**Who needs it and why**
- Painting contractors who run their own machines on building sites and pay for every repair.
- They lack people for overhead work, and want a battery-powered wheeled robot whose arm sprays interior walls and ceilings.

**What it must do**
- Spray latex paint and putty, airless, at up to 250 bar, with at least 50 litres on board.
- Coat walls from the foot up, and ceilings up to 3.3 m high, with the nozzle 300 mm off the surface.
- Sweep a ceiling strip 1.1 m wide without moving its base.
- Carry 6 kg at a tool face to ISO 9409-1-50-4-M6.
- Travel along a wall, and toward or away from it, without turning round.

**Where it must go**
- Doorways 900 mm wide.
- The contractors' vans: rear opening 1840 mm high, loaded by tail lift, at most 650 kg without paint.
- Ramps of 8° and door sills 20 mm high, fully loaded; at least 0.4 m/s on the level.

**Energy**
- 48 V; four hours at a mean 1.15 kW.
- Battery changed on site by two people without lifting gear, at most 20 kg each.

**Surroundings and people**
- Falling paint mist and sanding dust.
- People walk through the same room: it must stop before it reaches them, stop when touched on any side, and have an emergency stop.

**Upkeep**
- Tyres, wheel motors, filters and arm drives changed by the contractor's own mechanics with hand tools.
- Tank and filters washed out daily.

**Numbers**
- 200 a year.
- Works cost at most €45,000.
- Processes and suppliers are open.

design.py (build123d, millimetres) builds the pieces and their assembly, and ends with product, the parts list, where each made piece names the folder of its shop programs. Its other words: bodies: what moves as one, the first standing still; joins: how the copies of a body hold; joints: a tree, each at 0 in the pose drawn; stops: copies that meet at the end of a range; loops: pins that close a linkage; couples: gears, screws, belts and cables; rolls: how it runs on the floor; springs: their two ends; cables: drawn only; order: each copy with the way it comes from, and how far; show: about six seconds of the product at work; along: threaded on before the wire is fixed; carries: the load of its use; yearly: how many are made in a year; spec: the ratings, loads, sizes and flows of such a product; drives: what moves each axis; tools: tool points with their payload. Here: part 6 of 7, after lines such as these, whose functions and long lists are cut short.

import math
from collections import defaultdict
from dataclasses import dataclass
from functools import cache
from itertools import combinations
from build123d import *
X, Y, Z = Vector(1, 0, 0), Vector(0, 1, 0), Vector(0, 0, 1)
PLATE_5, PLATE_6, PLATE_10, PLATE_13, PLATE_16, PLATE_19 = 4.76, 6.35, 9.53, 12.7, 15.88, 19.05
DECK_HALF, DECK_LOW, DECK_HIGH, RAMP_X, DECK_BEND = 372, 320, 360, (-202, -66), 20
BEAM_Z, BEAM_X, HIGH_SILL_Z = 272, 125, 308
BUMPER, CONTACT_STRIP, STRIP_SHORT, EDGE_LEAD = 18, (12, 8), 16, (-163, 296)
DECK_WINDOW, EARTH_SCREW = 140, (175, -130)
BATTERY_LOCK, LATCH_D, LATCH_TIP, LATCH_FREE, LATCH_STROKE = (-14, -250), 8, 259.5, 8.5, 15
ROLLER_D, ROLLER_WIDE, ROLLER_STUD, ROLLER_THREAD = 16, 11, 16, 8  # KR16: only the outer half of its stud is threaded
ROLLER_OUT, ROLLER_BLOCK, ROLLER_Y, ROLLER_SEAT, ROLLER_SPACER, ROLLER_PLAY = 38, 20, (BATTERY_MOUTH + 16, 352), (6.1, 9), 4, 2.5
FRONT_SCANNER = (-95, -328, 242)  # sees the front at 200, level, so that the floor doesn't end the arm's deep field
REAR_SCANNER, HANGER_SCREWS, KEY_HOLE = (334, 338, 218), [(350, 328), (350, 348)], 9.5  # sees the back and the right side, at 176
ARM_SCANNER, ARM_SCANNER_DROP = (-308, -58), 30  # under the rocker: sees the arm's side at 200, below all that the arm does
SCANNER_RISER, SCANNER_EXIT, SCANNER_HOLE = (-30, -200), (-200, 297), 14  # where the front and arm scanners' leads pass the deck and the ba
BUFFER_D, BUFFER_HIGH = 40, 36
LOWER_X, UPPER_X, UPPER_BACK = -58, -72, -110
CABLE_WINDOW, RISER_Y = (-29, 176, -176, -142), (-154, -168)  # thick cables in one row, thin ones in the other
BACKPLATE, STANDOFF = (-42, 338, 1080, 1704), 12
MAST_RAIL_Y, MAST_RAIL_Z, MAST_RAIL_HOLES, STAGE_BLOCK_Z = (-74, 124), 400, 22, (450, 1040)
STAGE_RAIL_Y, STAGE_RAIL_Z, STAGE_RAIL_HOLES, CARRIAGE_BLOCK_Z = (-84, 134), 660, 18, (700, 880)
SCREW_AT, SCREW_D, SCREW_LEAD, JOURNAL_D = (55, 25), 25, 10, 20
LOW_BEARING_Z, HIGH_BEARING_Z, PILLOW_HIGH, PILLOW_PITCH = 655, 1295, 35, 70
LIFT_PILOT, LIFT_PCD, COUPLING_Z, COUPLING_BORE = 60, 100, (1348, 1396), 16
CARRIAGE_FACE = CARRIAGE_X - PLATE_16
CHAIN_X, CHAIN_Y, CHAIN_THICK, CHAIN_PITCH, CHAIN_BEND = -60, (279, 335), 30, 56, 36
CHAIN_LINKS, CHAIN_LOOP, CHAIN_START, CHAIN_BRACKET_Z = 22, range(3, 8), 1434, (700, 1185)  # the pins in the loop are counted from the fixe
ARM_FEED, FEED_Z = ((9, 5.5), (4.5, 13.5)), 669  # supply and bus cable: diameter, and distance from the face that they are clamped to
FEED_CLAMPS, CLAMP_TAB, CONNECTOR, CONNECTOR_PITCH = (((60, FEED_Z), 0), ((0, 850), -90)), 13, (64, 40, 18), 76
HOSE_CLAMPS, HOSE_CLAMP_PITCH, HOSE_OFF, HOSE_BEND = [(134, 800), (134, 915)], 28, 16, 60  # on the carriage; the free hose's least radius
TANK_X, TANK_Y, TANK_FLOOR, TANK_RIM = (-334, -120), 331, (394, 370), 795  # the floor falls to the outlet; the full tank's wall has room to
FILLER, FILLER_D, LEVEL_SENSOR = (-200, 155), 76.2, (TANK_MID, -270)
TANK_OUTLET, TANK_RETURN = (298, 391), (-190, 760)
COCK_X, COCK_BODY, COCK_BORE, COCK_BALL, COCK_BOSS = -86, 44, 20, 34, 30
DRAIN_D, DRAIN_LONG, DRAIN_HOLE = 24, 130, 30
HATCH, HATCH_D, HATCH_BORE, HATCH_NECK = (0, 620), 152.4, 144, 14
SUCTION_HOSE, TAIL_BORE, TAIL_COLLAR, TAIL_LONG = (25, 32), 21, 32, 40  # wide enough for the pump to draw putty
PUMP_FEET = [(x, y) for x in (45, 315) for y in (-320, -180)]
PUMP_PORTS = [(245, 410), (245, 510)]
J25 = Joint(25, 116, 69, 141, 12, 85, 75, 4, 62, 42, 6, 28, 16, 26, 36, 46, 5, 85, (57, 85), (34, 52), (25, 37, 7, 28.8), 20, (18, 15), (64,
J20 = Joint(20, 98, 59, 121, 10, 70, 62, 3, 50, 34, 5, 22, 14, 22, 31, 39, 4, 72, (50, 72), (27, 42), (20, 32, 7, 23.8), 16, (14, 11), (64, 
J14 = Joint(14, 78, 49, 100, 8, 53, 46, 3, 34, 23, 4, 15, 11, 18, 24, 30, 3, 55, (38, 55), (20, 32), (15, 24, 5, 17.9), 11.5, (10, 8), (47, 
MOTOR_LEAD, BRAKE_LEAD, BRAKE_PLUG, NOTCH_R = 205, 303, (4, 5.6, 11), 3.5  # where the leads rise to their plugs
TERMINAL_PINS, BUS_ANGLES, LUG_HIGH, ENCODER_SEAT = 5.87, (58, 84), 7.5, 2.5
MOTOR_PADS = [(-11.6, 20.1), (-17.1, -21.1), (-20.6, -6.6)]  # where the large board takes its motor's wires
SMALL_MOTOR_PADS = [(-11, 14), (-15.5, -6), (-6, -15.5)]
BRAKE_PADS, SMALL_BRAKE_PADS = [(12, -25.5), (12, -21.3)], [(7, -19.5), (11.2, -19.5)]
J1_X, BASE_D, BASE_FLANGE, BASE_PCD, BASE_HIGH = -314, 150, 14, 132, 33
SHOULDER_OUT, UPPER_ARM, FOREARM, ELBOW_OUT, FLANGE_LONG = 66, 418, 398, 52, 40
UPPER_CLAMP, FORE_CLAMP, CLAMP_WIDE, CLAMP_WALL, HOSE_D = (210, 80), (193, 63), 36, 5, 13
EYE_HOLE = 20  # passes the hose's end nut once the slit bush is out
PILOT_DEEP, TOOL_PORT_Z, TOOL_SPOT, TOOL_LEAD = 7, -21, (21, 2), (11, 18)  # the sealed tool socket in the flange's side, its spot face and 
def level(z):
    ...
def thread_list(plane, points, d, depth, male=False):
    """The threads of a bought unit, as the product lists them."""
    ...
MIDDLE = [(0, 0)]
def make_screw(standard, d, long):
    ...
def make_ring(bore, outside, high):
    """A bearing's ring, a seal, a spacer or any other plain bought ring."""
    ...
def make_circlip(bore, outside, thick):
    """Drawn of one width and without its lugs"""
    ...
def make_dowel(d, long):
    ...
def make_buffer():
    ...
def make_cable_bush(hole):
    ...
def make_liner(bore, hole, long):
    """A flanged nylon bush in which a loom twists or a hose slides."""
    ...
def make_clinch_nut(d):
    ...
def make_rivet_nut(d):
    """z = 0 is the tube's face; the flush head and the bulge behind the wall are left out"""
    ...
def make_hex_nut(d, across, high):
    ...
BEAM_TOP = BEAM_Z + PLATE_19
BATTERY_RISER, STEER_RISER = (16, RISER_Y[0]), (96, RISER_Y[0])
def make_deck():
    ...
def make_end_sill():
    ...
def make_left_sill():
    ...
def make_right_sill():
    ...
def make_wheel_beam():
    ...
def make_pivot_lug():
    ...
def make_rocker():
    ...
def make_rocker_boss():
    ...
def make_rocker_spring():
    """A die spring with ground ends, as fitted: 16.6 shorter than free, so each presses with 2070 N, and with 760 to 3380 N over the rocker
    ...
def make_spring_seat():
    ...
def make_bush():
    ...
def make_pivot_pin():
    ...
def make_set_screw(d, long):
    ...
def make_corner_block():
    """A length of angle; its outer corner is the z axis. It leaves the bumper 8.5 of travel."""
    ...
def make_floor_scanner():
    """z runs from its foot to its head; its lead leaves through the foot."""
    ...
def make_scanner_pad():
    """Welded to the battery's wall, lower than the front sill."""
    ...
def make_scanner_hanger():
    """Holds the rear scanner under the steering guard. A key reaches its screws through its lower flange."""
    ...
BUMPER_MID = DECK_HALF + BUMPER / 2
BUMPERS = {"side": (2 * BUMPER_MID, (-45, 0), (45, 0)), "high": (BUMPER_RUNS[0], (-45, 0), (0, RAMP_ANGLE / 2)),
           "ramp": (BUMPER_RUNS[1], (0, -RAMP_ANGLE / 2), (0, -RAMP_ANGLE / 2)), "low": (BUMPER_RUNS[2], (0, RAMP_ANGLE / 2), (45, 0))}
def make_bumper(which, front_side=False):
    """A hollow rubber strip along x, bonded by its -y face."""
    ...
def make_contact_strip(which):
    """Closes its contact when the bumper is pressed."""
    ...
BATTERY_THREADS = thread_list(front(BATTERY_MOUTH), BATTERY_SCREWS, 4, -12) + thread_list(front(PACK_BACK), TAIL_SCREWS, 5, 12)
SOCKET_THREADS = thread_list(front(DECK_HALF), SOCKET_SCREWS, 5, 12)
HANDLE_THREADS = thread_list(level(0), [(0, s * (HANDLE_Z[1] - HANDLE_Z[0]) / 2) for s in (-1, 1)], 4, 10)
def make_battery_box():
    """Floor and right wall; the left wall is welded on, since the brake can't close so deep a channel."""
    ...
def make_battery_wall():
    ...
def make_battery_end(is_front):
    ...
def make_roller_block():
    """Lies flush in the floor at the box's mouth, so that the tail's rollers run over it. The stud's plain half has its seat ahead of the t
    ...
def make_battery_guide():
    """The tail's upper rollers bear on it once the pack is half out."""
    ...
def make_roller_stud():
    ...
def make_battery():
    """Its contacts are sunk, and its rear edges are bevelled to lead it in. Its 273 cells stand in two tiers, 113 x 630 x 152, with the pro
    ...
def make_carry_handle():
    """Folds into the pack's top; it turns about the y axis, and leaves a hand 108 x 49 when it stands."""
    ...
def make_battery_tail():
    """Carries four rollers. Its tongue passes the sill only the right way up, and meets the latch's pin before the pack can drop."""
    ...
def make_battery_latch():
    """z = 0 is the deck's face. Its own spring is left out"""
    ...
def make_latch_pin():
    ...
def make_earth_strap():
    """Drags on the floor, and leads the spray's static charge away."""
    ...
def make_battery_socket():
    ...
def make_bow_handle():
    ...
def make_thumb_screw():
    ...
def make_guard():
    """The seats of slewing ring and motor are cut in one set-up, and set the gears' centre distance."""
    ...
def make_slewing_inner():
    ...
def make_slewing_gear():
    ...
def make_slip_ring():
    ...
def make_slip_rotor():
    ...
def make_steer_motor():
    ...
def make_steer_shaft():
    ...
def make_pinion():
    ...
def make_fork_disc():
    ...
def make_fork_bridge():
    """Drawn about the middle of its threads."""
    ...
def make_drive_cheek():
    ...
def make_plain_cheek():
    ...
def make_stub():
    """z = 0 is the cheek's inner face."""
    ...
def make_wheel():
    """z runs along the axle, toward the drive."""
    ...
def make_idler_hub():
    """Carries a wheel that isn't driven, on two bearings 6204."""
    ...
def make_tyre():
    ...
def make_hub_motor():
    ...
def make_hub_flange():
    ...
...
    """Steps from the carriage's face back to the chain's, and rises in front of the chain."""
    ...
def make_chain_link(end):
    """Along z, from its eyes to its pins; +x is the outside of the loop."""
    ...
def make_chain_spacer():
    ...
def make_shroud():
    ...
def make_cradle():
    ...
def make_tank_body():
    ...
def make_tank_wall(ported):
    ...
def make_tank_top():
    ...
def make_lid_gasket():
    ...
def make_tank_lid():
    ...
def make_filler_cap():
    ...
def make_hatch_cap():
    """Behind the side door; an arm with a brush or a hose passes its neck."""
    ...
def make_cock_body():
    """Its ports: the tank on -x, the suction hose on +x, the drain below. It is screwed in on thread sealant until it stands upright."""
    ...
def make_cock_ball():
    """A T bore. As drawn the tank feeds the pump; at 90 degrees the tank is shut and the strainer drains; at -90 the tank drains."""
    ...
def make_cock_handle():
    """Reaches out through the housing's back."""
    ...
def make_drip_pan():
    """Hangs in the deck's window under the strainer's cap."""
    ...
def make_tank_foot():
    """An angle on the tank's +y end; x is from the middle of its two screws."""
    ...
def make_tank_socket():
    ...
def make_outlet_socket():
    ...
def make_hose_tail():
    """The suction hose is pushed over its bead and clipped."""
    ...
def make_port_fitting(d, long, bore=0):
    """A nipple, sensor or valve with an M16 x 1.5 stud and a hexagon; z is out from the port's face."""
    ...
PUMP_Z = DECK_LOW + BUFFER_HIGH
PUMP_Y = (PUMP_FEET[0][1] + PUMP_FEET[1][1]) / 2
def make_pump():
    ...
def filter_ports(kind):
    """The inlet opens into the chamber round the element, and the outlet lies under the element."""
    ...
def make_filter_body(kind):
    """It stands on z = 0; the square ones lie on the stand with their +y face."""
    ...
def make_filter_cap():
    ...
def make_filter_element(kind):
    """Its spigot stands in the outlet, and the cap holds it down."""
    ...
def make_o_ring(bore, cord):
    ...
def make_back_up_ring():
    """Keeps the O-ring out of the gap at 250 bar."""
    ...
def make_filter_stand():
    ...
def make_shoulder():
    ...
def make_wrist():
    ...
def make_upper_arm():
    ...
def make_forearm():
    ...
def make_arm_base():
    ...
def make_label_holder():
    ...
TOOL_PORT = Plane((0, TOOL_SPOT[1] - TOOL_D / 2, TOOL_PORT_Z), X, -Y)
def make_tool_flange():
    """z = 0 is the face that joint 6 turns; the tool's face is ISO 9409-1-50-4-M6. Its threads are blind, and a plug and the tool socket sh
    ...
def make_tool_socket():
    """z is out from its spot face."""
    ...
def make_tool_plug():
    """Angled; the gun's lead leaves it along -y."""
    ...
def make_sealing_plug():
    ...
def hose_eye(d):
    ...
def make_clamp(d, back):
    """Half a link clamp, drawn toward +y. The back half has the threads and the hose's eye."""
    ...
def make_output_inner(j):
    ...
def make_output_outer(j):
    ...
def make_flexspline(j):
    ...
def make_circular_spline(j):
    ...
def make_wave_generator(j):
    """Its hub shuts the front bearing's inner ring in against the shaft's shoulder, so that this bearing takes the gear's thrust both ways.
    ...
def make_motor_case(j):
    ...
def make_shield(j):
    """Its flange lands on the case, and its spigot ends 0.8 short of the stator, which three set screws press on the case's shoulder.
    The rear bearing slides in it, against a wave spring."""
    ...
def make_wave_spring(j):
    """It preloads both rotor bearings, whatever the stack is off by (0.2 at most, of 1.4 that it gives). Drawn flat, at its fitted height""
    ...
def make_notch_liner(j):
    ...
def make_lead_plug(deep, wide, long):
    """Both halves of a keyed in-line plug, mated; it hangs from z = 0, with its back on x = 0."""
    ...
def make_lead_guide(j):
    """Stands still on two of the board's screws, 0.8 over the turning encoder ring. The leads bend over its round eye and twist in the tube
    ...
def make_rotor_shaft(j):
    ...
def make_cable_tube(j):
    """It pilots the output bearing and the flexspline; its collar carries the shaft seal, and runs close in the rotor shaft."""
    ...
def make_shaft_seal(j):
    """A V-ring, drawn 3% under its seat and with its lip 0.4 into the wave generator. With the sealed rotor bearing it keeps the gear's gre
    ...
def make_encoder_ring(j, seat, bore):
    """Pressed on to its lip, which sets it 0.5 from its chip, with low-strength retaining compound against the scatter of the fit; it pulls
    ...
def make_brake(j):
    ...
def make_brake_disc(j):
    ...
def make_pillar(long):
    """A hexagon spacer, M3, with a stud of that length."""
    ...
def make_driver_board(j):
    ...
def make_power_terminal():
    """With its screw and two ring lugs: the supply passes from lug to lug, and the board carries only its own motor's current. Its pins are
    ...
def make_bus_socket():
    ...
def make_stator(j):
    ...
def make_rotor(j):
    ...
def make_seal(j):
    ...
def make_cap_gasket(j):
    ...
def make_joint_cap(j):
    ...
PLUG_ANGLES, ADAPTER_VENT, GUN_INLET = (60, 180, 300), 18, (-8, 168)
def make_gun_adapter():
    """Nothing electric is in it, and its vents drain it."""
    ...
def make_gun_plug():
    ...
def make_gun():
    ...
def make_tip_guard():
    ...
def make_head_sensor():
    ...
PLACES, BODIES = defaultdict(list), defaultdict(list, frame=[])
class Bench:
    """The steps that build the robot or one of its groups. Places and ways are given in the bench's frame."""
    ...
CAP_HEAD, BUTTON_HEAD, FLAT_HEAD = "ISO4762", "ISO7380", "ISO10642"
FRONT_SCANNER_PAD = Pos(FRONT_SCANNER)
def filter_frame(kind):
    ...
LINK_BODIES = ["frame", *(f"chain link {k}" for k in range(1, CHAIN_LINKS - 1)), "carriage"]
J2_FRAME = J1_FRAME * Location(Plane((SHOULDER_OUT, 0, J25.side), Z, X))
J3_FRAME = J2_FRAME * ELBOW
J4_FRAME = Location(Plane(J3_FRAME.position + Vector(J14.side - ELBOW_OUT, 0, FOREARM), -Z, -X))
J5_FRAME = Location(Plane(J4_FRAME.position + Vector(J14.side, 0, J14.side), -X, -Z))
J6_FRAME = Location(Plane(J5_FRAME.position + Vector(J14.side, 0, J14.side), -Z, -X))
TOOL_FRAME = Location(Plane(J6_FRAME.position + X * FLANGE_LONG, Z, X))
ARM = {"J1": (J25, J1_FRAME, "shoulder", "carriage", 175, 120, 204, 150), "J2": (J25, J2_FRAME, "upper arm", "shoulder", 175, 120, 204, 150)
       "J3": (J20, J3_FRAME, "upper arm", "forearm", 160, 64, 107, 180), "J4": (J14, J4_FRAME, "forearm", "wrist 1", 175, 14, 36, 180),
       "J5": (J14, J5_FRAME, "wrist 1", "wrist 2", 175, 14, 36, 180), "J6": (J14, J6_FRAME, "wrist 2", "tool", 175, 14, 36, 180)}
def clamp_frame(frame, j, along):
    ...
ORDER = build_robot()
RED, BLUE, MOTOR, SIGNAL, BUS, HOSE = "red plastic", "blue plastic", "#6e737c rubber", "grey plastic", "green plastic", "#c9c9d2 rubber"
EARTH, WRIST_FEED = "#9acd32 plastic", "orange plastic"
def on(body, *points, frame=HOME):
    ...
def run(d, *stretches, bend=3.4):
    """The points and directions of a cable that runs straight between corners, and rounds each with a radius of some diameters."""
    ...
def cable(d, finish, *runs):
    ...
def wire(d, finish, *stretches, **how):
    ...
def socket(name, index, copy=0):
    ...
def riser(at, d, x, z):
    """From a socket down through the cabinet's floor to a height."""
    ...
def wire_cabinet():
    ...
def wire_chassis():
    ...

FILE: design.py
def wire_guards():
    """The floor scanners, the battery latch's sensor, the loop of contact strips round the deck, and the paint circuit's earth leads. They are clipped where they run free."""
    lane, z, foot = FRONT_SCANNER[0], SCANNER_EXIT[1], BEAM_Z - ARM_SCANNER_DROP
    ahead = on("frame", (0, 0, 13), (0, 0, 0), frame=FRONT_SCANNER_PAD)
    aside = on("frame", (lane, -150, z), (lane, -100, foot + 14)) + on("rocker", (-228, -100, foot + 14), (-255, ARM_SCANNER[1], foot + 14), (*ARM_SCANNER, foot + 14), (*ARM_SCANNER, foot))
    for s, port, last in ((-1, 6, on("frame", (lane, -270, FRONT_SCANNER[2] + 13)) + ahead), (1, 7, aside)):
        x, y = SCANNER_RISER[0], SCANNER_RISER[1] + 2.5 * s
        wire(4, SIGNAL, riser(socket("Safety relay", port), 4, 33 + 3 * s, 600), on("frame", (x, y, 520), (x, y, z), (lane, y, z)), last, bend=3.1)
    (x, y, low), z = REAR_SCANNER, BEAM_TOP + 13
    wire(4, SIGNAL, riser(socket("Safety relay", 14), 4, 142, 400), on("frame", (142, RISER_Y[0], 380), (142, RISER_Y[0], 340), (300, -215, 340), (300, -215, z), (x, -150, z), (x, y, z), (x, y, low)), bend=3.1)
    x, y = BATTERY_LOCK
    wire(3, SIGNAL, riser(socket("IO module", 6), 3, -4, 480), on("frame", (x, y + 40, 400), (x, y + 40, DECK_LOW + 5), (x, y + 11, DECK_LOW + 5)))

    ends = [[(place * Pos(x, 0)).position for x in pair] for which, (long, *_) in BUMPERS.items() for place in PLACES[f"Contact strip {which}"]
            for pair in ((STRIP_SHORT, 0), (long - STRIP_SHORT, long))]
    for (a, corner), (b, other) in combinations(ends, 2):
        if (corner - other).length < 1:
            wire(2.5, SIGNAL, on("frame", a, corner, b))
    (y, z), x, out = EDGE_LEAD, STEER_RISER[0], BUMPER_MID + 1
    wire(3, SIGNAL, riser(socket("Safety relay", 8), 3, x, 800), on("frame", (x, y, 750), (x, y, z), (out, y, z), (out, y, DECK_LOW - (BUMPER + CONTACT_STRIP[1]) / 2)), bend=3.1)

    (x, y), head, column = EARTH_SCREW, DECK_LOW + 2, filter_frame("column").position - Vector(28, 28)
    for dx, *way in ((0, (x, y, PUMP_Z + 4), (x, PUMP_FEET[1][1] + 15, PUMP_Z + 4)), (3, (x + 3, y, 340), (column.X, column.Y, 340), column),
                     (-3, (x - 3, y, 370), (x - 30, y - 14, 370), (LOWER_X, y - 14, 500), (TANK_X[1], y - 14, 500))):
        wire(3, EARTH, on("frame", (x + dx, y, head), *way))


def port_end(kind, port, out=26):
    return (filter_frame(kind) * filter_ports(kind)[port].location * Pos(0, 0, out)).position


def through_chain(dy):
    """From the fixed end to the carriage, along the middle of each link."""
    return [(body, (link * Pos(0, dy, CHAIN_PITCH / 2)).position, Vector(Bench(frame=link).way(Z))) for body, link in zip(LINK_BODIES, LINKS)]


def into_chain(dy, z):
    return on("frame", (CHAIN_BACK - CHAIN_THICK / 2, CHAIN_MID + dy, z), (LINKS[0] * Pos(0, dy, -20)).position)


def out_of_chain(dy, low, off):
    """Down out of the chain and round under its bracket, to a distance in front of the carriage."""
    end = (LINKS[-1] * Pos(0, dy, CHAIN_PITCH + 10)).position
    return on("carriage", end, (end.X, end.Y, low), (CARRIAGE_FACE - off, end.Y - 72, low))


LEAD_BEND, THICK_LEAD, THIN_LEAD, BUS_LEAD = 3.1, 3.2, 2.1, 2
LANES = ((0.6, 0), (-0.3, -0.55), (-0.3, 0.55), (0.65, 0.95))  # plus, minus, the bus pair and the wrists' plus side by side, in diameters
LEAD_Z = {25: 12.8, 20: 11.4, 14: 11.9}  # how high above the board the leads arch over the guide's eye


def from_board(j, k, port, toward, high):
    """From a lug, or up out of a bus socket, to a point in plan at a height above the board."""
    start = Vector(*(j.bus_sockets[port] if k == 2 else j.terminals[k]), j.board_top + LUG_HIGH)
    end = Vector(*toward, j.board_top + LUG_HIGH + 6.4 if k == 2 else j.board_top + high)
    way = Vector(end.X - start.X, end.Y - start.Y).normalized()
    if k == 2:
        return [start, start + 6.4 * Z, end]
    return [start + way * 3, *[start + way * (3 + 1.3 * (high - LUG_HIGH)) + (high - LUG_HIGH) * Z] * (high > LUG_HIGH), end]


def down_tube(name, lane, below):
    """Down a joint's cable tube, in which the lead twists, to a depth under the face that it turns."""
    return on(ARM[name][3], (*lane, -below), frame=ARM[name][1])


def by_tube(name, k, port, d, below):
    (j, frame, housing), lane = ARM[name][:3], [d * v for v in LANES[k]]
    return on(housing, *from_board(j, k, port, lane, LEAD_Z[j.size]), frame=frame) + down_tube(name, lane, below)


def side_gap(j):
    """How far from a joint's axis the leads pass its motor case."""
    return 36.5 if j is J14 else 51


def past_motor(name, y, *link):
    """From the board's edge down past the motor case; then to the link's middle, that far along it."""
    j, frame, housing = ARM[name][:3]
    return on(housing, (j.board[0] / 2 + 7, y, j.brake_top), (side_gap(j), y, j.brake_z + 3), *((x, y, j.side) for x in link), frame=frame)


def by_edge(name, k, port, d, *link):
    (j, frame, housing), y = ARM[name][:3], 2 * d * LANES[k][1]
    return on(housing, *from_board(j, k, port, (j.board[0] / 2 + 7, y), LUG_HIGH), frame=frame) + past_motor(name, y, *link)


def over_board(name, lane, below, *link):
    """A lead that comes up a joint's tube and leaves by its edge, without touching its board."""
    j, frame, housing = ARM[name][:3]
    y, z = 7.5, j.board_top + LEAD_Z[j.size]
    return down_tube(name, lane, below) + on(housing, (*lane, z), (j.board[0] / 2 + 7, y, z), frame=frame) + past_motor(name, y, *link)


def wire_joint(j, frame, housing):
    """Motor and brake each end in a keyed plug beside the board; the other halves hang on short leads, soldered to the board on the bench."""
    pads = (SMALL_MOTOR_PADS, SMALL_BRAKE_PADS) if j is J14 else (MOTOR_PADS, BRAKE_PADS)
    for d, finish, angle, pitch, long, ends in ((j.phase_d, "black plastic", MOTOR_LEAD, j.motor_plug[1] / 4, j.motor_plug[2], [pads[0][k] for k in ((0, 1, 2) if j is J14 else (0, 2, 1))]),
                                                (1, RED, BRAKE_LEAD, 2, BRAKE_PLUG[2], pads[1])):
        for k, pad in enumerate(ends):
            across, top = pitch * (k - (len(ends) - 1) / 2), j.board_top + LEAD_BEND * d + 0.2
            at = lambda r, z: Vector(r, across, z).rotate(Axis.Z, angle)
            r = j.lead_r + (angle == BRAKE_LEAD) * 2
            start = [at(r, j.stator_z[1])] if angle == MOTOR_LEAD else [at(j.brake[0] / 2, j.brake_z + 2), at(r, j.brake_z + 2)]
            wire(d, finish, on(housing, *start, at(r, j.board_top - long), frame=frame), bend=LEAD_BEND)
            wire(d, finish, on(housing, at(r, j.board_top), at(r, top), (*pad, top), (*pad, j.board_top), frame=frame), bend=LEAD_BEND)


def wire_arm():
    for k, ((d, off), dy, finish) in enumerate(zip(ARM_FEED, (5, 14), (RED, BUS))):
        x, z, low = CARRIAGE_FACE - off, SHELF_UNDER - off, CHAIN_BRACKET_Z[0] - 68
        clamped = on("carriage", (x, 200, low), (x, 110, FEED_Z), (x, 0, FEED_Z), (x, 0, z), (J1_X + CONNECTOR[0] / 2, 0, z))
        cable(d, finish, run(d, riser(socket("Arm controller", 2 + k), d, 124 + 8 * k, 740), into_chain(dy, 740)), through_chain(dy), run(d, out_of_chain(dy, low, off), clamped))
    thick, thin, wrist, base, shoulder = THICK_LEAD, THIN_LEAD, J14.side - side_gap(J14), BASE_HIGH + PLATE_16, SHOULDER_OUT - side_gap(J25)
    for k, finish in enumerate((RED, BLUE, BUS)):
        x, y = (thin * v for v in LANES[k])
        socket_back = on("tool", (x, y, TOOL_PORT_Z - y), (x, TOOL_PORT.origin.Y + 10, TOOL_PORT_Z - y), frame=J6_FRAME)
        leads = [(thick, by_tube("J1", k, 1, thick, base)[::-1]),
                 (thick, by_edge("J1", k, 0, thick), by_tube("J2", k, 1, thick, shoulder)[::-1]),
                 (thick, by_edge("J2", k, 0, thick, 110), by_edge("J3", k, 0, thick, 100)[::-1]),
                 (thin, by_tube("J3", k, 1, thin, ELBOW_OUT), by_edge("J4", k, 0, thin, 80)[::-1]),
                 (thin, by_tube("J4", k, 1, thin, wrist), by_edge("J5", k, 0, thin)[::-1]),
                 (thin, by_tube("J5", k, 1, thin, wrist), by_edge("J6", k, 0, thin)[::-1]),
                 (thin, by_tube("J6", k, 1, thin, 0)[:-1], socket_back)]
        if k == 0:  # the wrists' plus comes from its own fuse, past the three large joints
            lane, own = [thick * v for v in LANES[3]], [thin * v for v in LANES[0]]
            leads[3] = (thin, over_board("J1", lane, base), over_board("J2", lane, shoulder, 110), over_board("J3", own, ELBOW_OUT, 100)[::-1], leads[3][2])
        for n, (d, *stretches) in enumerate(leads):
            wire(BUS_LEAD if finish == BUS else d, WRIST_FEED if k == 0 and n > 2 else finish, *stretches, bend=LEAD_BEND)
    plug = (TOOL_FRAME.inverse() * J6_FRAME * TOOL_PORT.location * Pos(0, -24, 21)).position
    wire(5, "black plastic", on("tool", plug, plug + 30 * Z, (12, plug.Y, 110), (12, plug.Y, 156), (12, -26, 156), frame=TOOL_FRAME), bend=LEAD_BEND)
    wire(3, SIGNAL, on("tool", (24, -50, 230), (10, -50, 230), (10, -26, 230), frame=TOOL_FRAME), bend=LEAD_BEND)
    for j, frame, housing, *_ in ARM.values():
        wire_joint(j, frame, housing)

def lay_hoses():
    """The pressure hose is conductive, and earths the gun to the chassis. Two clamps on the carriage take its pull and hold it off the chain's bracket.
    Beyond them it has a bight behind the upper arm and loops at elbow and wrist, and slides in the link clamps' eyes."""
    tank = [Vector(COCK_X + COCK_BODY / 2 + TAIL_LONG, *TANK_OUTLET), Vector(TANK_X[1] + 38, *TANK_RETURN)]
    pump = [Vector(x, PUMP_Y + 55, z) for x, z in PUMP_PORTS]
    lane, inlet = RISER_Y[0] + 28, port_end("suction", 0, TAIL_LONG)
    wire(SUCTION_HOSE[1], HOSE, on("frame", tank[0], tank[0] + 72 * X, inlet - 45 * X, inlet), bend=3.05)
    wire(SUCTION_HOSE[1], HOSE, on("frame", port_end("suction", 1, TAIL_LONG), pump[0]))
    inlet = port_end("column", 0)
    wire(HOSE_D, HOSE, on("frame", pump[1], (pump[1].X, lane, pump[1].Z), (inlet.X, lane, inlet.Z), inlet))
    outlet, inlet = port_end("column", 1), port_end("block", 0)
    wire(HOSE_D, HOSE, on("frame", outlet, outlet - 50 * Z, (inlet.X, inlet.Y - 55, outlet.Z - 50), inlet - 55 * Y, inlet))
    valve = port_end("column", 2, 68)
    wire(10, HOSE, on("frame", valve, (valve.X, lane, valve.Z), (40, lane, 715), (40, tank[1].Y, tank[1].Z), tank[1]))

    outlet, dy = port_end("block", 1), -8
    x, y = CARRIAGE_FACE - HOSE_OFF, HOSE_CLAMPS[0][0]
    held = out_of_chain(dy, CHAIN_BRACKET_Z[0] - 45, HOSE_OFF) + on("carriage", (x, y, 735), (x, y, HOSE_CLAMPS[1][1] + 10))
    eyes = [(body, (clamp_frame(frame, j, along) * Pos(*hose_eye(d), CLAMP_WIDE / 2)).position) for body, frame, j, (along, d) in (("upper arm", J2_FRAME, J25, UPPER_CLAMP), ("forearm", J4_FRAME, J14, FORE_CLAMP))]
    (upper, fore), gun = [on(body, eye - 45 * Z, eye + 45 * Z) for body, eye in eyes], (TOOL_FRAME * Pos(GUN_INLET[0], -40, GUN_INLET[1])).position
    eye, high, low = upper[0][1], 1400, 1100
    bight = held[-1:] + on("carriage", (x, y, 960), (x, 290, 1130), (x, 290, high), (x - 25, 172, high)) + on("upper arm", (x - 25, 172, low), (eye.X, eye.Y, low))
    cable(HOSE_D, HOSE, run(HOSE_D, on("frame", outlet, outlet - 50 * Z, (outlet.X - 50, -65, outlet.Z - 50), (CHAIN_BACK - CHAIN_THICK / 2, -65, outlet.Z - 50)), into_chain(dy, 600)), through_chain(dy),
          run(HOSE_D, held), run(HOSE_D, bight, upper[1:], on("forearm", (fore[0][1].X + 110, 230, J3_FRAME.position.Z)), fore,
                                 on("wrist 2", (J5_FRAME.position.X, 220, gun.Z - 60)), on("tool", gun + 150 * Y, gun), bend=HOSE_BEND / HOSE_D)[1:])


wire_cabinet()
wire_chassis()
wire_guards()
wire_arm()
lay_hoses()


def copies(piece, shape):
    return [place * shape for place in PLACES[piece]]


if __name__ == "__main__":
    assembly = Compound(children=[
        *copies("Deck", make_deck()),  # Deck
        *copies("End sill", make_end_sill()),  # End sill
        *copies("Left sill", make_left_sill()),  # Left sill
        *copies("Right sill", make_right_sill()),  # Right sill
        *copies("Wheel beam", make_wheel_beam()),  # Wheel beam
        *copies("Pivot lug", make_pivot_lug()),  # Pivot lug
        *copies("Battery box", make_battery_box()),  # Battery box
        *copies("Battery wall", make_battery_wall()),  # Battery wall
        *copies("Cradle", make_cradle()),  # Cradle
        *copies("Cross rail", make_cross_rail()),  # Cross rail
        *copies("Short rail", make_short_rail()),  # Short rail
        *copies("Long rail", make_long_rail()),  # Long rail
        *copies("Rocker", make_rocker()),  # Rocker
        *copies("Rocker boss", make_rocker_boss()),  # Rocker boss
        *copies("Post", make_post(False)),  # Post
        *copies("Rear post", make_post(True)),  # Rear post
        *copies("Battery back", make_battery_end(False)),  # Battery back
        *copies("Battery front", make_battery_end(True)),  # Battery front
        *copies("Pivot pin", make_pivot_pin()),  # Pivot pin
        *copies("Spring seat", make_spring_seat()),  # Spring seat
        *copies("Rocker spring", make_rocker_spring()),  # Rocker spring
        *copies("Corner block", make_corner_block()),  # Corner block
        *copies("Bumper side", make_bumper("side")),  # Bumper side
        *copies("Contact strip side", make_contact_strip("side")),  # Contact strip side
        *copies("Contact strip high", make_contact_strip("high")),  # Contact strip high
        *copies("Contact strip ramp", make_contact_strip("ramp")),  # Contact strip ramp
        *copies("Contact strip low", make_contact_strip("low")),  # Contact strip low
        *copies("Bumper front high", make_bumper("high", True)),  # Bumper front high
        *copies("Bumper front ramp", make_bumper("ramp", True)),  # Bumper front ramp
        *copies("Bumper front low", make_bumper("low", True)),  # Bumper front low
        *copies("Bumper rear high", make_bumper("high", False)),  # Bumper rear high
        *copies("Bumper rear ramp", make_bumper("ramp", False)),  # Bumper rear ramp
        *copies("Bumper rear low", make_bumper("low", False)),  # Bumper rear low
        *copies("Bush", make_bush()),  # Bush
        *copies("Buffer", make_buffer()),  # Buffer
        *copies("Battery", make_battery()),  # Battery
        *copies("Carry handle", make_carry_handle()),  # Carry handle
        *copies("Battery socket", make_battery_socket()),  # Battery socket
        *copies("Battery guide", make_battery_guide()),  # Battery guide
        *copies("Roller block", make_roller_block()),  # Roller block
        *copies("Battery tail", make_battery_tail()),  # Battery tail
        *copies("Roller stud", make_roller_stud()),  # Roller stud
        *copies("Roller", make_ring(10.06, ROLLER_D, ROLLER_WIDE)),  # Roller
        *copies("Roller spacer", make_ring(6.4, 12, ROLLER_SPACER)),  # Roller spacer
        *copies("Nut M6", make_hex_nut(6, 10, 5.2)),  # Nut M6
        *copies("Battery latch", make_battery_latch()),  # Battery latch
        *copies("Latch pin", make_latch_pin()),  # Latch pin
        *copies("Earth strap", make_earth_strap()),  # Earth strap
        *copies("Bow handle", make_bow_handle()),  # Bow handle
        *copies("Thumb screw", make_thumb_screw()),  # Thumb screw
        *copies("Steering guard", make_guard()),  # Steering guard
        *copies("Pinion", make_pinion()),  # Pinion
        *copies("Fork disc", make_fork_disc()),  # Fork disc
        *copies("Fork bridge", make_fork_bridge()),  # Fork bridge
        *copies("Drive cheek", make_drive_cheek()),  # Drive cheek
        *copies("Plain cheek", make_plain_cheek()),  # Plain cheek
        *copies("Wheel", make_wheel()),  # Wheel
        *copies("Idler hub", make_idler_hub()),  # Idler hub
        *copies("Stub", make_stub()),  # Stub
        *copies("Tyre", make_tyre()),  # Tyre
        *copies("Slewing ring", make_slewing_inner()),  # Slewing ring
        *copies("Slewing gear", make_slewing_gear()),  # Slewing gear
        *copies("Slip ring", make_slip_ring()),  # Slip ring
        *copies("Slip ring rotor", make_slip_rotor()),  # Slip ring rotor
        *copies("Steering motor", make_steer_motor()),  # Steering motor
        *copies("Steering shaft", make_steer_shaft()),  # Steering shaft
        *copies("End washer", make_ring(5.3, 20, 2)),  # End washer
        *copies("Hub motor", make_hub_motor()),  # Hub motor
        *copies("Hub flange", make_hub_flange()),  # Hub flange
        *copies("Wheel bearing inner", make_ring(20, 28.6, 14)),  # Wheel bearing inner
        *copies("Wheel bearing outer", make_ring(28.7, 47, 14)),  # Wheel bearing outer
        *copies("Side panel", make_side_panel()),  # Side panel
        *copies("Rear panel", make_rear_panel()),  # Rear panel
        *copies("Table", make_table()),  # Table
        *copies("Lower door", make_lower_door()),  # Lower door
        *copies("Upper door", make_upper_door()),  # Upper door
        *copies("Side door", make_side_door()),  # Side door
        *copies("Housing", make_housing()),  # Housing
        *copies("Cabinet shell", make_cabinet_shell()),  # Cabinet shell
        *copies("Cabinet floor", make_cabinet_floor()),  # Cabinet floor
        *copies("Cabinet roof", make_cabinet_roof()),  # Cabinet roof
        *copies("Scanner bay", make_scanner_bay()),  # Scanner bay
        *copies("Door rebate", make_door_rebate()),  # Door rebate
        *copies("Door seal", make_door_seal()),  # Door seal
        *copies("Bay grommet", make_bay_grommet()),  # Bay grommet
        *copies("Shroud", make_shroud()),  # Shroud
        *copies("Button panel", make_button_panel()),  # Button panel
        *copies("Housing front", make_housing_wall(-1)),  # Housing front
        *copies("Housing back", make_housing_wall(1)),  # Housing back
        *copies("Scanner cover", make_scanner_cover()),  # Scanner cover
        *copies("Cover backing", make_cover_backing()),  # Cover backing
        *copies("Strike stile", make_strike_stile()),  # Strike stile
        *copies("Hinge stile", make_hinge_stile()),  # Hinge stile
        *copies("Side stile", make_side_stile()),  # Side stile
        *copies("Backplate", make_backplate()),  # Backplate
        *copies("Hinge arm", make_frame_leaf(True)),  # Hinge arm
        *copies("Hinge leaf", make_door_leaf(True)),  # Hinge leaf
        *copies("Weld hinge arm", make_frame_leaf(False)),  # Weld hinge arm
        *copies("Weld hinge leaf", make_door_leaf(False)),  # Weld hinge leaf
        *copies("Butt hinge leaf", make_butt_leaf(False)),  # Butt hinge leaf
        *copies("Butt hinge flap", make_butt_leaf(True)),  # Butt hinge flap
        *copies("Lock plate", make_lock_plate()),  # Lock plate
        *copies("Lock handle", make_lock_handle()),  # Lock handle
        *copies("Lock cam", make_lock_cam()),  # Lock cam
        *copies("Cable bush 6", make_cable_bush(5.5)),  # Cable bush 6
        *copies("Cable bush 14", make_cable_bush(SCANNER_HOLE)),  # Cable bush 14
        *copies("Cable bush 16", make_cable_bush(16)),  # Cable bush 16
        *copies("Cable bush 34", make_cable_bush(34)),  # Cable bush 34
        *copies("Cable bush 44", make_cable_bush(44)),  # Cable bush 44
        *copies("Edge grommet", make_edge_grommet()),  # Edge grommet
        *copies("Clinch nut M3", make_clinch_nut(3)),  # Clinch nut M3
        *copies("Clinch nut M4", make_clinch_nut(4)),  # Clinch nut M4
        *copies("Rivet nut M4", make_rivet_nut(4)),  # Rivet nut M4
        *copies("Rivet nut M5", make_rivet_nut(5)),  # Rivet nut M5
        *copies("Door stop", make_door_stop()),  # Door stop
        *copies("Lamp", make_lamp()),  # Lamp
        *copies("Light bar", make_light_bar()),  # Light bar
        *copies("Scanner", make_scanner()),  # Scanner
        *copies("Arm scanner", make_floor_scanner()),  # Arm scanner
        *copies("Floor scanner", make_floor_scanner()),  # Floor scanner
        *copies("Scanner pad", make_scanner_pad()),  # Scanner pad
        *copies("Scanner hanger", make_scanner_hanger()),  # Scanner hanger
        *copies("Scanner spacer", make_ring(4.3, 10, ARM_SCANNER_DROP)),  # Scanner spacer
        *copies("Isolator", make_isolator()),  # Isolator
        *copies("Vent", make_vent()),  # Vent
        *copies("Fan", make_fan()),  # Fan
        *copies("Finger guard", make_finger_guard()),  # Finger guard
        *copies("Start button", make_button(30, 15)),  # Start button
        *copies("Pause button", make_button(32, 15)),  # Pause button
        *copies("Reset button", make_button(30, 15)),  # Reset button
        *copies("Emergency stop", make_button(42, 20)),  # Emergency stop
        *copies("Rescue switch", make_button(30, 22)),  # Rescue switch
        *copies("Release button", make_button(30, 15)),  # Release button
        *copies("Button nut", make_hex_nut(22, 27, 5)),  # Button nut
        *copies("Standoff", make_ring(5, 7.1, STANDOFF)),  # Standoff
        *copies("Computer", make_unit("Computer")),  # Computer
        *copies("Arm controller", make_unit("Arm controller")),  # Arm controller
        *copies("Steering drive", make_unit("Steering drive")),  # Steering drive
        *copies("Wheel drive", make_unit("Wheel drive")),  # Wheel drive
        *copies("Lift drive", make_unit("Lift drive")),  # Lift drive
        *copies("Pump drive", make_unit("Pump drive")),  # Pump drive
        *copies("Converter", make_unit("Converter")),  # Converter
        *copies("Safety relay", make_unit("Safety relay")),  # Safety relay
        *copies("IO module", make_unit("IO module")),  # IO module
        *copies("Router", make_unit("Router")),  # Router
        *copies("Fuse holder", make_unit("Fuse holder")),  # Fuse holder
        *copies("Control fuse", make_unit("Control fuse")),  # Control fuse
        *copies("Release fuse", make_unit("Release fuse")),  # Release fuse
        *copies("Wrist fuse", make_unit("Wrist fuse")),  # Wrist fuse
        *copies("Contactor", make_unit("Contactor")),  # Contactor
        *copies("Terminal block", make_unit("Terminal block")),  # Terminal block
        *copies("Mast foot", make_mast_foot()),  # Mast foot
        *copies("Mast column", make_mast_column()),  # Mast column
        *copies("Side column", make_side_column()),  # Side column
        *copies("Mast web", make_mast_web()),  # Mast web
        *copies("Motor plate", make_motor_plate()),  # Motor plate
        *copies("Rack seat", make_rack_seat()),  # Rack seat
        *copies("Mast head", make_mast_head()),  # Mast head
        *copies("Nut block", make_nut_block()),  # Nut block
        *copies("Stage", make_stage()),  # Stage
        *copies("Carriage", make_carriage()),  # Carriage
        *copies("Gusset", make_gusset()),  # Gusset
        *copies("Shelf", make_shelf()),  # Shelf
        *copies("Shelf plug", make_shelf_plug()),  # Shelf plug
        *copies("Arm connector", make_arm_connector()),  # Arm connector
        *copies("Cable clamp", make_cable_clamp()),  # Cable clamp
        *copies("Hose clamp", make_hose_clamp()),  # Hose clamp
        *copies("Chain spacer", make_chain_spacer()),  # Chain spacer
        *copies("Switch hood", make_hood()),  # Switch hood
        *copies("Stage cover", make_stage_cover()),  # Stage cover
        *copies("Stage cap", make_stage_cap()),  # Stage cap
        *copies("Chain bracket", make_chain_bracket()),  # Chain bracket
        *copies("Limit flag", make_limit_flag()),  # Limit flag
        *copies("Stop ring", make_ring(31, 50, STOP_RING)),  # Stop ring
        *copies("Idler pin", make_idler_pin()),  # Idler pin
        *copies("Idler", make_idler()),  # Idler
        *copies("Idler bearing inner", make_ring(12, 17.6, 8)),  # Idler bearing inner
        *copies("Idler bearing outer", make_ring(17.7, 28, 8)),  # Idler bearing outer
        *copies("Shaft circlip", make_circlip(*SHAFT_CLIP)),  # Shaft circlip
        *copies("Bore circlip", make_circlip(*BORE_CLIP)),  # Bore circlip
        *copies("Mast rail", make_guide_rail(MAST_RAIL_HOLES)),  # Mast rail
        *copies("Stage rail", make_guide_rail(STAGE_RAIL_HOLES)),  # Stage rail
        *copies("Guide block", make_guide_block()),  # Guide block
        *copies("Fixed rack", make_rack(FIXED_RACK_HOLES)),  # Fixed rack
        *copies("Moving rack", make_rack(MOVING_RACK_HOLES)),  # Moving rack
        *copies("Ball screw", make_ball_screw()),  # Ball screw
        *copies("Ball nut", make_ball_nut()),  # Ball nut
        *copies("Support block", make_pillow_block()),  # Support block
        *copies("Support race", make_ring(JOURNAL_D, 30, PILLOW_HIGH)),  # Support race
        *copies("Lock nut", make_hex_nut(20, 26, 11)),  # Lock nut
        *copies("Coupling", make_ring(COUPLING_BORE, 40, COUPLING_Z[1] - COUPLING_Z[0])),  # Coupling
        *copies("Lift motor", make_lift_motor()),  # Lift motor
        *copies("Lift shaft", make_lift_shaft()),  # Lift shaft
        *copies("Limit switch", make_limit_switch()),  # Limit switch
        *copies("Cover spacer", make_ring(4.3, 9, 15)),  # Cover spacer
        *copies("Chain link", make_chain_link(False)),  # Chain link
        *copies("Chain end", make_chain_link(True)),  # Chain end
        *copies("Tank body", make_tank_body()),  # Tank body
        *copies("Tank top", make_tank_top()),  # Tank top
        *copies("Tank foot", make_tank_foot()),  # Tank foot
        *copies("Tank socket", make_tank_socket()),  # Tank socket
        *copies("Outlet socket", make_outlet_socket()),  # Outlet socket
        *copies("Filter cap", make_filter_cap()),  # Filter cap
        *copies("Tank lid", make_tank_lid()),  # Tank lid
        *copies("Tank wall", make_tank_wall(False)),  # Tank wall
        *copies("Tank port wall", make_tank_wall(True)),  # Tank port wall
        *copies("Lid gasket", make_lid_gasket()),  # Lid gasket
        *copies("Filler neck", make_ring(FILLER_D - 6, FILLER_D, 22)),  # Filler neck
        *copies("Filler cap", make_filler_cap()),  # Filler cap
        *copies("Hatch neck", make_ring(HATCH_BORE, HATCH_D, HATCH_NECK)),  # Hatch neck
        *copies("Hatch cap", make_hatch_cap()),  # Hatch cap
        *copies("Tank cock", make_cock_body()),  # Tank cock
        *copies("Cock ball", make_cock_ball()),  # Cock ball
        *copies("Cock handle", make_cock_handle()),  # Cock handle
        *copies("Drain pipe", make_ring(19, DRAIN_D, DRAIN_LONG)),  # Drain pipe
        *copies("Drip pan", make_drip_pan()),  # Drip pan
        *copies("Tank screw", make_screw(BUTTON_HEAD, 4, 10)),  # Tank screw
        *copies("Suction filter body", make_filter_body("suction")),  # Suction filter body
        *copies("Column filter body", make_filter_body("column")),  # Column filter body
        *copies("Block filter body", make_filter_body("block")),  # Block filter body
        *copies("Filter stand", make_filter_stand()),  # Filter stand
        *copies("Filter element", make_filter_element("block")),  # Filter element
        *copies("Suction strainer", make_filter_element("suction")),  # Suction strainer
        *copies("Hose tail", make_hose_tail()),  # Hose tail
        *copies("Cap ring", make_o_ring(35, 3)),  # Cap ring
        *copies("Back-up ring", make_back_up_ring()),  # Back-up ring
        *copies("Nipple", make_port_fitting(14, 18, 9)),  # Nipple
        *copies("Pressure sensor", make_port_fitting(22, 50)),  # Pressure sensor
        *copies("Return valve", make_port_fitting(24, 60)),  # Return valve
        *copies("Level sensor", make_port_fitting(22, 6)),  # Level sensor
        *copies("Pump", make_pump()),  # Pump
        *copies("Shoulder", make_shoulder()),  # Shoulder
        *copies("Upper arm", make_upper_arm()),  # Upper arm
        *copies("Forearm", make_forearm()),  # Forearm
        *copies("Wrist", make_wrist()),  # Wrist
        *copies("Arm base", make_arm_base()),  # Arm base
        *copies("Tool flange", make_tool_flange()),  # Tool flange
        *copies("Sealing plug", make_sealing_plug()),  # Sealing plug
        *copies("Tool socket", make_tool_socket()),  # Tool socket
        *copies("Tool plug", make_tool_plug()),  # Tool plug
        *copies("Gun adapter", make_gun_adapter()),  # Gun adapter
        *copies("Gun plug", make_gun_plug()),  # Gun plug
        *copies("Upper clamp front", make_clamp(UPPER_CLAMP[1], False)),  # Upper clamp front
        *copies("Upper clamp back", make_clamp(UPPER_CLAMP[1], True)),  # Upper clamp back
        *copies("Fore clamp front", make_clamp(FORE_CLAMP[1], False)),  # Fore clamp front
        *copies("Fore clamp back", make_clamp(FORE_CLAMP[1], True)),  # Fore clamp back
        *copies("Hose bush", make_liner(HOSE_D + 1, EYE_HOLE, CLAMP_WIDE)),  # Hose bush
        *copies("Label holder", make_label_holder()),  # Label holder
        *copies("Gun", make_gun()),  # Gun
        *copies("Tip guard", make_tip_guard()),  # Tip guard
        *copies("Head sensor", make_head_sensor()),  # Head sensor
        *copies("Dowel", make_dowel(6, 12)),  # Dowel
        *copies("Large driver board", make_driver_board(J25)),  # Large driver board
        *copies("Small driver board", make_driver_board(J14)),  # Small driver board
        *copies("Power terminal", make_power_terminal()),  # Power terminal
        *copies("Bus socket", make_bus_socket()),  # Bus socket
        *copies("Large motor plug", make_lead_plug(*J25.motor_plug)),  # Large motor plug
        *copies("Small motor plug", make_lead_plug(*J14.motor_plug)),  # Small motor plug
        *copies("Brake plug", make_lead_plug(*BRAKE_PLUG)),  # Brake plug
        *copies("Motor case 25", make_motor_case(J25)),  # Motor case 25
        *copies("Shield 25", make_shield(J25)),  # Shield 25
        *copies("Wave spring 25", make_wave_spring(J25)),  # Wave spring 25
        *copies("Notch liner 25", make_notch_liner(J25)),  # Notch liner 25
        *copies("Lead guide 25", make_lead_guide(J25)),  # Lead guide 25
        *copies("Rotor shaft 25", make_rotor_shaft(J25)),  # Rotor shaft 25
        *copies("Cable tube 25", make_cable_tube(J25)),  # Cable tube 25
        *copies("Cap gasket 25", make_cap_gasket(J25)),  # Cap gasket 25
        *copies("Joint cap 25", make_joint_cap(J25)),  # Joint cap 25
        *copies("Output bearing inner 25", make_output_inner(J25)),  # Output bearing inner 25
        *copies("Output bearing outer 25", make_output_outer(J25)),  # Output bearing outer 25
        *copies("Circular spline 25", make_circular_spline(J25)),  # Circular spline 25
        *copies("Flexspline 25", make_flexspline(J25)),  # Flexspline 25
        *copies("Wave generator 25", make_wave_generator(J25)),  # Wave generator 25
        *copies("Stator 25", make_stator(J25)),  # Stator 25
        *copies("Rotor 25", make_rotor(J25)),  # Rotor 25
        *copies("Brake 25", make_brake(J25)),  # Brake 25
        *copies("Brake disc 25", make_brake_disc(J25)),  # Brake disc 25
        *copies("Ball bearing inner 25", make_ring(J25.bearing[0], J25.bearing[3], J25.bearing[2])),  # Ball bearing inner 25
        *copies("Ball bearing outer 25", make_ring(J25.bearing[3] + 0.1, *J25.bearing[1:3])),  # Ball bearing outer 25
        *copies("Motor encoder ring 25", make_encoder_ring(J25, J25.ring_seat, J25.shaft_bore)),  # Motor encoder ring 25
        *copies("Output encoder ring 25", make_encoder_ring(J25, *J25.tube)),  # Output encoder ring 25
        *copies("Shaft seal 25", make_shaft_seal(J25)),  # Shaft seal 25
        *copies("Joint dowel 25", make_dowel(*J25.dowel)),  # Joint dowel 25
        *copies("Tube bush 25", make_liner(J25.eye, J25.tube[1], 6)),  # Tube bush 25
        *copies("Pillar 25", make_pillar(J25.brake[2] + 5)),  # Pillar 25
        *copies("Dark seal 25", make_seal(J25)),  # Dark seal 25
        *copies("Pale seal 25", make_seal(J25)),  # Pale seal 25
        *copies("Motor case 20", make_motor_case(J20)),  # Motor case 20
        *copies("Shield 20", make_shield(J20)),  # Shield 20
        *copies("Wave spring 20", make_wave_spring(J20)),  # Wave spring 20
        *copies("Notch liner 20", make_notch_liner(J20)),  # Notch liner 20
        *copies("Lead guide 20", make_lead_guide(J20)),  # Lead guide 20
        *copies("Rotor shaft 20", make_rotor_shaft(J20)),  # Rotor shaft 20
        *copies("Cable tube 20", make_cable_tube(J20)),  # Cable tube 20
        *copies("Cap gasket 20", make_cap_gasket(J20)),  # Cap gasket 20
        *copies("Joint cap 20", make_joint_cap(J20)),  # Joint cap 20
        *copies("Output bearing inner 20", make_output_inner(J20)),  # Output bearing inner 20
        *copies("Output bearing outer 20", make_output_outer(J20)),  # Output bearing outer 20
        *copies("Circular spline 20", make_circular_spline(J20)),  # Circular spline 20
        *copies("Flexspline 20", make_flexspline(J20)),  # Flexspline 20
        *copies("Wave generator 20", make_wave_generator(J20)),  # Wave generator 20
        *copies("Stator 20", make_stator(J20)),  # Stator 20
        *copies("Rotor 20", make_rotor(J20)),  # Rotor 20
        *copies("Brake 20", make_brake(J20)),  # Brake 20
        *copies("Brake disc 20", make_brake_disc(J20)),  # Brake disc 20
        *copies("Ball bearing inner 20", make_ring(J20.bearing[0], J20.bearing[3], J20.bearing[2])),  # Ball bearing inner 20
        *copies("Ball bearing outer 20", make_ring(J20.bearing[3] + 0.1, *J20.bearing[1:3])),  # Ball bearing outer 20
        *copies("Motor encoder ring 20", make_encoder_ring(J20, J20.ring_seat, J20.shaft_bore)),  # Motor encoder ring 20
        *copies("Output encoder ring 20", make_encoder_ring(J20, *J20.tube)),  # Output encoder ring 20
        *copies("Shaft seal 20", make_shaft_seal(J20)),  # Shaft seal 20
        *copies("Joint dowel 20", make_dowel(*J20.dowel)),  # Joint dowel 20
        *copies("Tube bush 20", make_liner(J20.eye, J20.tube[1], 6)),  # Tube bush 20

        *copies("Pillar 20", make_pillar(J20.brake[2] + 5)),  # Pillar 20
        *copies("Dark seal 20", make_seal(J20)),  # Dark seal 20
        *copies("Motor case 14", make_motor_case(J14)),  # Motor case 14
        *copies("Shield 14", make_shield(J14)),  # Shield 14
        *copies("Wave spring 14", make_wave_spring(J14)),  # Wave spring 14
        *copies("Notch liner 14", make_notch_liner(J14)),  # Notch liner 14
        *copies("Lead guide 14", make_lead_guide(J14)),  # Lead guide 14
        *copies("Rotor shaft 14", make_rotor_shaft(J14)),  # Rotor shaft 14
        *copies("Cable tube 14", make_cable_tube(J14)),  # Cable tube 14
        *copies("Cap gasket 14", make_cap_gasket(J14)),  # Cap gasket 14
        *copies("Joint cap 14", make_joint_cap(J14)),  # Joint cap 14
        *copies("Output bearing inner 14", make_output_inner(J14)),  # Output bearing inner 14
        *copies("Output bearing outer 14", make_output_outer(J14)),  # Output bearing outer 14
        *copies("Circular spline 14", make_circular_spline(J14)),  # Circular spline 14
        *copies("Flexspline 14", make_flexspline(J14)),  # Flexspline 14
        *copies("Wave generator 14", make_wave_generator(J14)),  # Wave generator 14
        *copies("Stator 14", make_stator(J14)),  # Stator 14
        *copies("Rotor 14", make_rotor(J14)),  # Rotor 14
        *copies("Brake 14", make_brake(J14)),  # Brake 14
        *copies("Brake disc 14", make_brake_disc(J14)),  # Brake disc 14
        *copies("Ball bearing inner 14", make_ring(J14.bearing[0], J14.bearing[3], J14.bearing[2])),  # Ball bearing inner 14
        *copies("Ball bearing outer 14", make_ring(J14.bearing[3] + 0.1, *J14.bearing[1:3])),  # Ball bearing outer 14
        *copies("Motor encoder ring 14", make_encoder_ring(J14, J14.ring_seat, J14.shaft_bore)),  # Motor encoder ring 14
        *copies("Output encoder ring 14", make_encoder_ring(J14, *J14.tube)),  # Output encoder ring 14
        *copies("Shaft seal 14", make_shaft_seal(J14)),  # Shaft seal 14
        *copies("Joint dowel 14", make_dowel(*J14.dowel)),  # Joint dowel 14
        *copies("Tube bush 14", make_liner(J14.eye, J14.tube[1], 6)),  # Tube bush 14
        *copies("Pillar 14", make_pillar(J14.brake[2] + 5)),  # Pillar 14
        *copies("Dark seal 14", make_seal(J14)),  # Dark seal 14
        *copies("Pale seal 14", make_seal(J14)),  # Pale seal 14
        *copies("Set screw M8x12", make_set_screw(8, 12)),  # Set screw M8x12
        *copies("Set screw M3x8", make_set_screw(3, 8)),  # Set screw M3x8
        *copies("Button screw M3x6", make_screw(BUTTON_HEAD, 3, 6)),  # Button screw M3x6
        *copies("Button screw M3x14", make_screw(BUTTON_HEAD, 3, 14)),  # Button screw M3x14
        *copies("Button screw M4x6", make_screw(BUTTON_HEAD, 4, 6)),  # Button screw M4x6
        *copies("Button screw M4x8", make_screw(BUTTON_HEAD, 4, 8)),  # Button screw M4x8
        *copies("Button screw M4x10", make_screw(BUTTON_HEAD, 4, 10)),  # Button screw M4x10
        *copies("Button screw M4x12", make_screw(BUTTON_HEAD, 4, 12)),  # Button screw M4x12
        *copies("Button screw M4x16", make_screw(BUTTON_HEAD, 4, 16)),  # Button screw M4x16
        *copies("Button screw M4x20", make_screw(BUTTON_HEAD, 4, 20)),  # Button screw M4x20
        *copies("Button screw M4x22", make_screw(BUTTON_HEAD, 4, 22)),  # Button screw M4x22
        *copies("Button screw M4x25", make_screw(BUTTON_HEAD, 4, 25)),  # Button screw M4x25
        *copies("Button screw M5x8", make_screw(BUTTON_HEAD, 5, 8)),  # Button screw M5x8
        *copies("Button screw M5x10", make_screw(BUTTON_HEAD, 5, 10)),  # Button screw M5x10
        *copies("Button screw M5x12", make_screw(BUTTON_HEAD, 5, 12)),  # Button screw M5x12
        *copies("Button screw M5x14", make_screw(BUTTON_HEAD, 5, 14)),  # Button screw M5x14
        *copies("Button screw M5x16", make_screw(BUTTON_HEAD, 5, 16)),  # Button screw M5x16
        *copies("Cap screw M3x10", make_screw(CAP_HEAD, 3, 10)),  # Cap screw M3x10
        *copies("Cap screw M3x12", make_screw(CAP_HEAD, 3, 12)),  # Cap screw M3x12
        *copies("Cap screw M3x20", make_screw(CAP_HEAD, 3, 20)),  # Cap screw M3x20
        *copies("Cap screw M3x30", make_screw(CAP_HEAD, 3, 30)),  # Cap screw M3x30
        *copies("Cap screw M3x35", make_screw(CAP_HEAD, 3, 35)),  # Cap screw M3x35
        *copies("Cap screw M4x10", make_screw(CAP_HEAD, 4, 10)),  # Cap screw M4x10
        *copies("Cap screw M4x12", make_screw(CAP_HEAD, 4, 12)),  # Cap screw M4x12
        *copies("Cap screw M4x16", make_screw(CAP_HEAD, 4, 16)),  # Cap screw M4x16
        *copies("Cap screw M4x22", make_screw(CAP_HEAD, 4, 22)),  # Cap screw M4x22
        *copies("Cap screw M4x25", make_screw(CAP_HEAD, 4, 25)),  # Cap screw M4x25
        *copies("Cap screw M4x35", make_screw(CAP_HEAD, 4, 35)),  # Cap screw M4x35
        *copies("Cap screw M4x45", make_screw(CAP_HEAD, 4, 45)),  # Cap screw M4x45
        *copies("Cap screw M5x16", make_screw(CAP_HEAD, 5, 16)),  # Cap screw M5x16
        *copies("Cap screw M5x20", make_screw(CAP_HEAD, 5, 20)),  # Cap screw M5x20
        *copies("Cap screw M5x22", make_screw(CAP_HEAD, 5, 22)),  # Cap screw M5x22
        *copies("Cap screw M5x25", make_screw(CAP_HEAD, 5, 25)),  # Cap screw M5x25
        *copies("Cap screw M5x35", make_screw(CAP_HEAD, 5, 35)),  # Cap screw M5x35
        *copies("Cap screw M5x45", make_screw(CAP_HEAD, 5, 45)),  # Cap screw M5x45
        *copies("Cap screw M6x14", make_screw(CAP_HEAD, 6, 14)),  # Cap screw M6x14
        *copies("Cap screw M6x16", make_screw(CAP_HEAD, 6, 16)),  # Cap screw M6x16
        *copies("Cap screw M6x20", make_screw(CAP_HEAD, 6, 20)),  # Cap screw M6x20
        *copies("Cap screw M6x25", make_screw(CAP_HEAD, 6, 25)),  # Cap screw M6x25
        *copies("Cap screw M6x30", make_screw(CAP_HEAD, 6, 30)),  # Cap screw M6x30
        *copies("Cap screw M6x45", make_screw(CAP_HEAD, 6, 45)),  # Cap screw M6x45
        *copies("Cap screw M8x14", make_screw(CAP_HEAD, 8, 14)),  # Cap screw M8x14
        *copies("Cap screw M8x16", make_screw(CAP_HEAD, 8, 16)),  # Cap screw M8x16
        *copies("Cap screw M8x20", make_screw(CAP_HEAD, 8, 20)),  # Cap screw M8x20
        *copies("Cap screw M8x22", make_screw(CAP_HEAD, 8, 22)),  # Cap screw M8x22
        *copies("Cap screw M8x25", make_screw(CAP_HEAD, 8, 25)),  # Cap screw M8x25
        *copies("Cap screw M8x30", make_screw(CAP_HEAD, 8, 30)),  # Cap screw M8x30
        *copies("Cap screw M8x45", make_screw(CAP_HEAD, 8, 45)),  # Cap screw M8x45
        *copies("Countersunk screw M3x10", make_screw(FLAT_HEAD, 3, 10)),  # Countersunk screw M3x10
        *copies("Countersunk screw M5x16", make_screw(FLAT_HEAD, 5, 16)),  # Countersunk screw M5x16
        *copies("Countersunk screw M6x20", make_screw(FLAT_HEAD, 6, 20)),  # Countersunk screw M6x20
    ])


def made(folder, material, finish, **more):
    return {"folder": folder, "material": material, "finish": finish, **more}


def bought(name, finish=None, **more):
    return {"bought": name, **({"finish": finish} if finish else {}), **more}


STEEL, SHEET_STEEL, C45, STAINLESS, ALUMINIUM = "mild steel S235", "steel DC01", "steel C45", "stainless steel 304", "aluminium 6061-T6"
BODY_PAINT, ARM_PAINT, WHEEL_PAINT, MAST_PAINT = "#d2d2d0 paint", "#dedee8 paint", "#7c828e paint", "#a2a2a2 paint"
MID_GREY, DARK, BLACK, RUBBER = "#7e7e80 plastic", "dark grey paint", "black plastic", "#38383a rubber"
FLOOR_SCANNER_NAME = "compact laser scanner 24 V 4 W, 270 degrees, IP67, with switched fields up to 4 m deep and safety outputs"
BATTERY_NAME = "lithium-ion (NMC) battery 48 V 120 Ah, 13 x 21 cells 21700, with protection board, thermistor, 150 A fuse, CAN, sunk contacts and two folding handles"

PIECES = {
    "Deck": made("deck", STEEL, BODY_PAINT),
    "End sill": made("end_sill", STEEL, BODY_PAINT),
    "Left sill": made("left_sill", STEEL, BODY_PAINT),
    "Right sill": made("right_sill", STEEL, BODY_PAINT),
    "Wheel beam": made("wheel_beam", STEEL, BODY_PAINT),
    "Pivot lug": made("pivot_lug", STEEL, BODY_PAINT),
    "Battery box": made("battery_box", STEEL, BODY_PAINT),
    "Battery wall": made("battery_wall", STEEL, BODY_PAINT),
    "Cradle": made("cradle", STEEL, BODY_PAINT),
    "Cross rail": made("cross_rail", STEEL, BODY_PAINT),
    "Short rail": made("short_rail", STEEL, BODY_PAINT),
    "Long rail": made("long_rail", STEEL, BODY_PAINT),
    "Rocker": made("rocker", STEEL, BODY_PAINT),
    "Rocker boss": made("rocker_boss", STEEL, BODY_PAINT),
    "Post": made("post", STEEL, BODY_PAINT),
    "Rear post": made("rear_post", STEEL, BODY_PAINT),
    "Battery back": made("battery_back", STEEL, BODY_PAINT),
    "Battery front": made("battery_front", STEEL, BODY_PAINT),
    "Pivot pin": made("pivot_pin", C45, "zinc steel"),
    "Spring seat": made("spring_seat", C45, "zinc steel"),
    "Rocker spring": bought("die spring ISO 10243, light load, 50 x 25, FREE 76, 125 N/mm", "blackened steel", grams=320),
    "Corner block": made("corner_block", ALUMINIUM, BODY_PAINT),
    "Bumper side": made("bumper_side", "rubber EPDM", RUBBER),
    "Contact strip side": bought("safety contact strip 12 x 8, 24 V, cut to the side bumper", RUBBER, grams=60, material="rubber EPDM"),
    "Contact strip high": bought("safety contact strip 12 x 8, 24 V, cut to the high bumper", RUBBER, grams=12, material="rubber EPDM"),
    "Contact strip ramp": bought("safety contact strip 12 x 8, 24 V, cut to the ramp bumper", RUBBER, grams=9, material="rubber EPDM"),
    "Contact strip low": bought("safety contact strip 12 x 8, 24 V, cut to the low bumper", RUBBER, grams=35, material="rubber EPDM"),
    "Bumper front high": made("bumper_front_high", "rubber EPDM", RUBBER),
    "Bumper front ramp": made("bumper_front_ramp", "rubber EPDM", RUBBER),
    "Bumper front low": made("bumper_front_low", "rubber EPDM", RUBBER),
    "Bumper rear high": made("bumper_rear_high", "rubber EPDM", RUBBER),
    "Bumper rear ramp": made("bumper_rear_ramp", "rubber EPDM", RUBBER),
    "Bumper rear low": made("bumper_rear_low", "rubber EPDM", RUBBER),
    "Bush": bought("flanged bronze bush 20 x 23 x 27", "bronze", material="phosphor bronze"),
    "Buffer": bought("rubber buffer 40 x 36, M8 stud and M8 thread", RUBBER, grams=90, threads=thread_list(level(0), MIDDLE, 8, -9, True) + thread_list(level(BUFFER_HIGH), MIDDLE, 8, -14)),
    "Battery": bought(BATTERY_NAME, DARK, grams=29600, threads=BATTERY_THREADS),  # 20 kg of cells, 5.8 Ah and 74 g each; 330 Wh a litre
    "Carry handle": bought(BATTERY_NAME, BLACK, grams=130),
    "Battery socket": bought("two-pole blind-mate battery socket 150 A with signal pins, contacts floating 3 mm", BLACK, grams=150, threads=SOCKET_THREADS),
    "Battery guide": made("battery_guide", STEEL, BODY_PAINT),
    "Roller block": made("roller_block", STEEL, BODY_PAINT),
    "Battery tail": made("battery_tail", STEEL, "zinc steel"),
    "Roller stud": bought("cam follower KR16, sealed needle bearing 16 x 11 on an M6 stud", "steel", grams=10, threads=thread_list(level(ROLLER_THREAD - ROLLER_STUD), MIDDLE, 6, -ROLLER_THREAD, True)),
    "Roller": bought("cam follower KR16, sealed needle bearing 16 x 11 on an M6 stud", "steel", grams=9),
    "Roller spacer": bought("steel spacer washer 6.4 x 12 x 4", "zinc steel", grams=2.5),
    "Nut M6": bought("ISO4032 M6"),
    "Battery latch": bought("spring-loaded index plunger M16 x 1.5, pin 8, stroke 15, with rest position and position sensor", "blackened steel", grams=60, threads=thread_list(level(0), MIDDLE, 16, -14, True)),
    "Latch pin": bought("spring-loaded index plunger M16 x 1.5, pin 8, stroke 15, with rest position and position sensor", BLACK, grams=40),
    "Earth strap": bought("conductive rubber earthing strap 25 x 3 with eyelet", RUBBER, grams=12, material="rubber EPDM"),
    "Bow handle": bought("bow handle 84 mm, M4", "stainless steel", grams=45, threads=HANDLE_THREADS),
    "Thumb screw": bought("knurled thumb screw DIN 464 M4 x 12 with locking patch", "zinc steel", grams=8, threads=thread_list(level(0), MIDDLE, 4, -12, True)),
    "Steering guard": made("steering_guard", ALUMINIUM, WHEEL_PAINT),
    "Pinion": made("pinion", C45, "blackened steel"),
    "Fork disc": made("fork_disc", STEEL, WHEEL_PAINT),
    "Fork bridge": made("fork_bridge", STEEL, WHEEL_PAINT),
    "Drive cheek": made("drive_cheek", STEEL, WHEEL_PAINT),
    "Plain cheek": made("plain_cheek", STEEL, WHEEL_PAINT),
    "Wheel": made("wheel", STEEL, WHEEL_PAINT),
    "Idler hub": made("idler_hub", STEEL, WHEEL_PAINT),
    "Stub": made("stub", C45, "zinc steel"),
    "Tyre": made("tyre", "rubber NBR", "#9a9a94 rubber"),
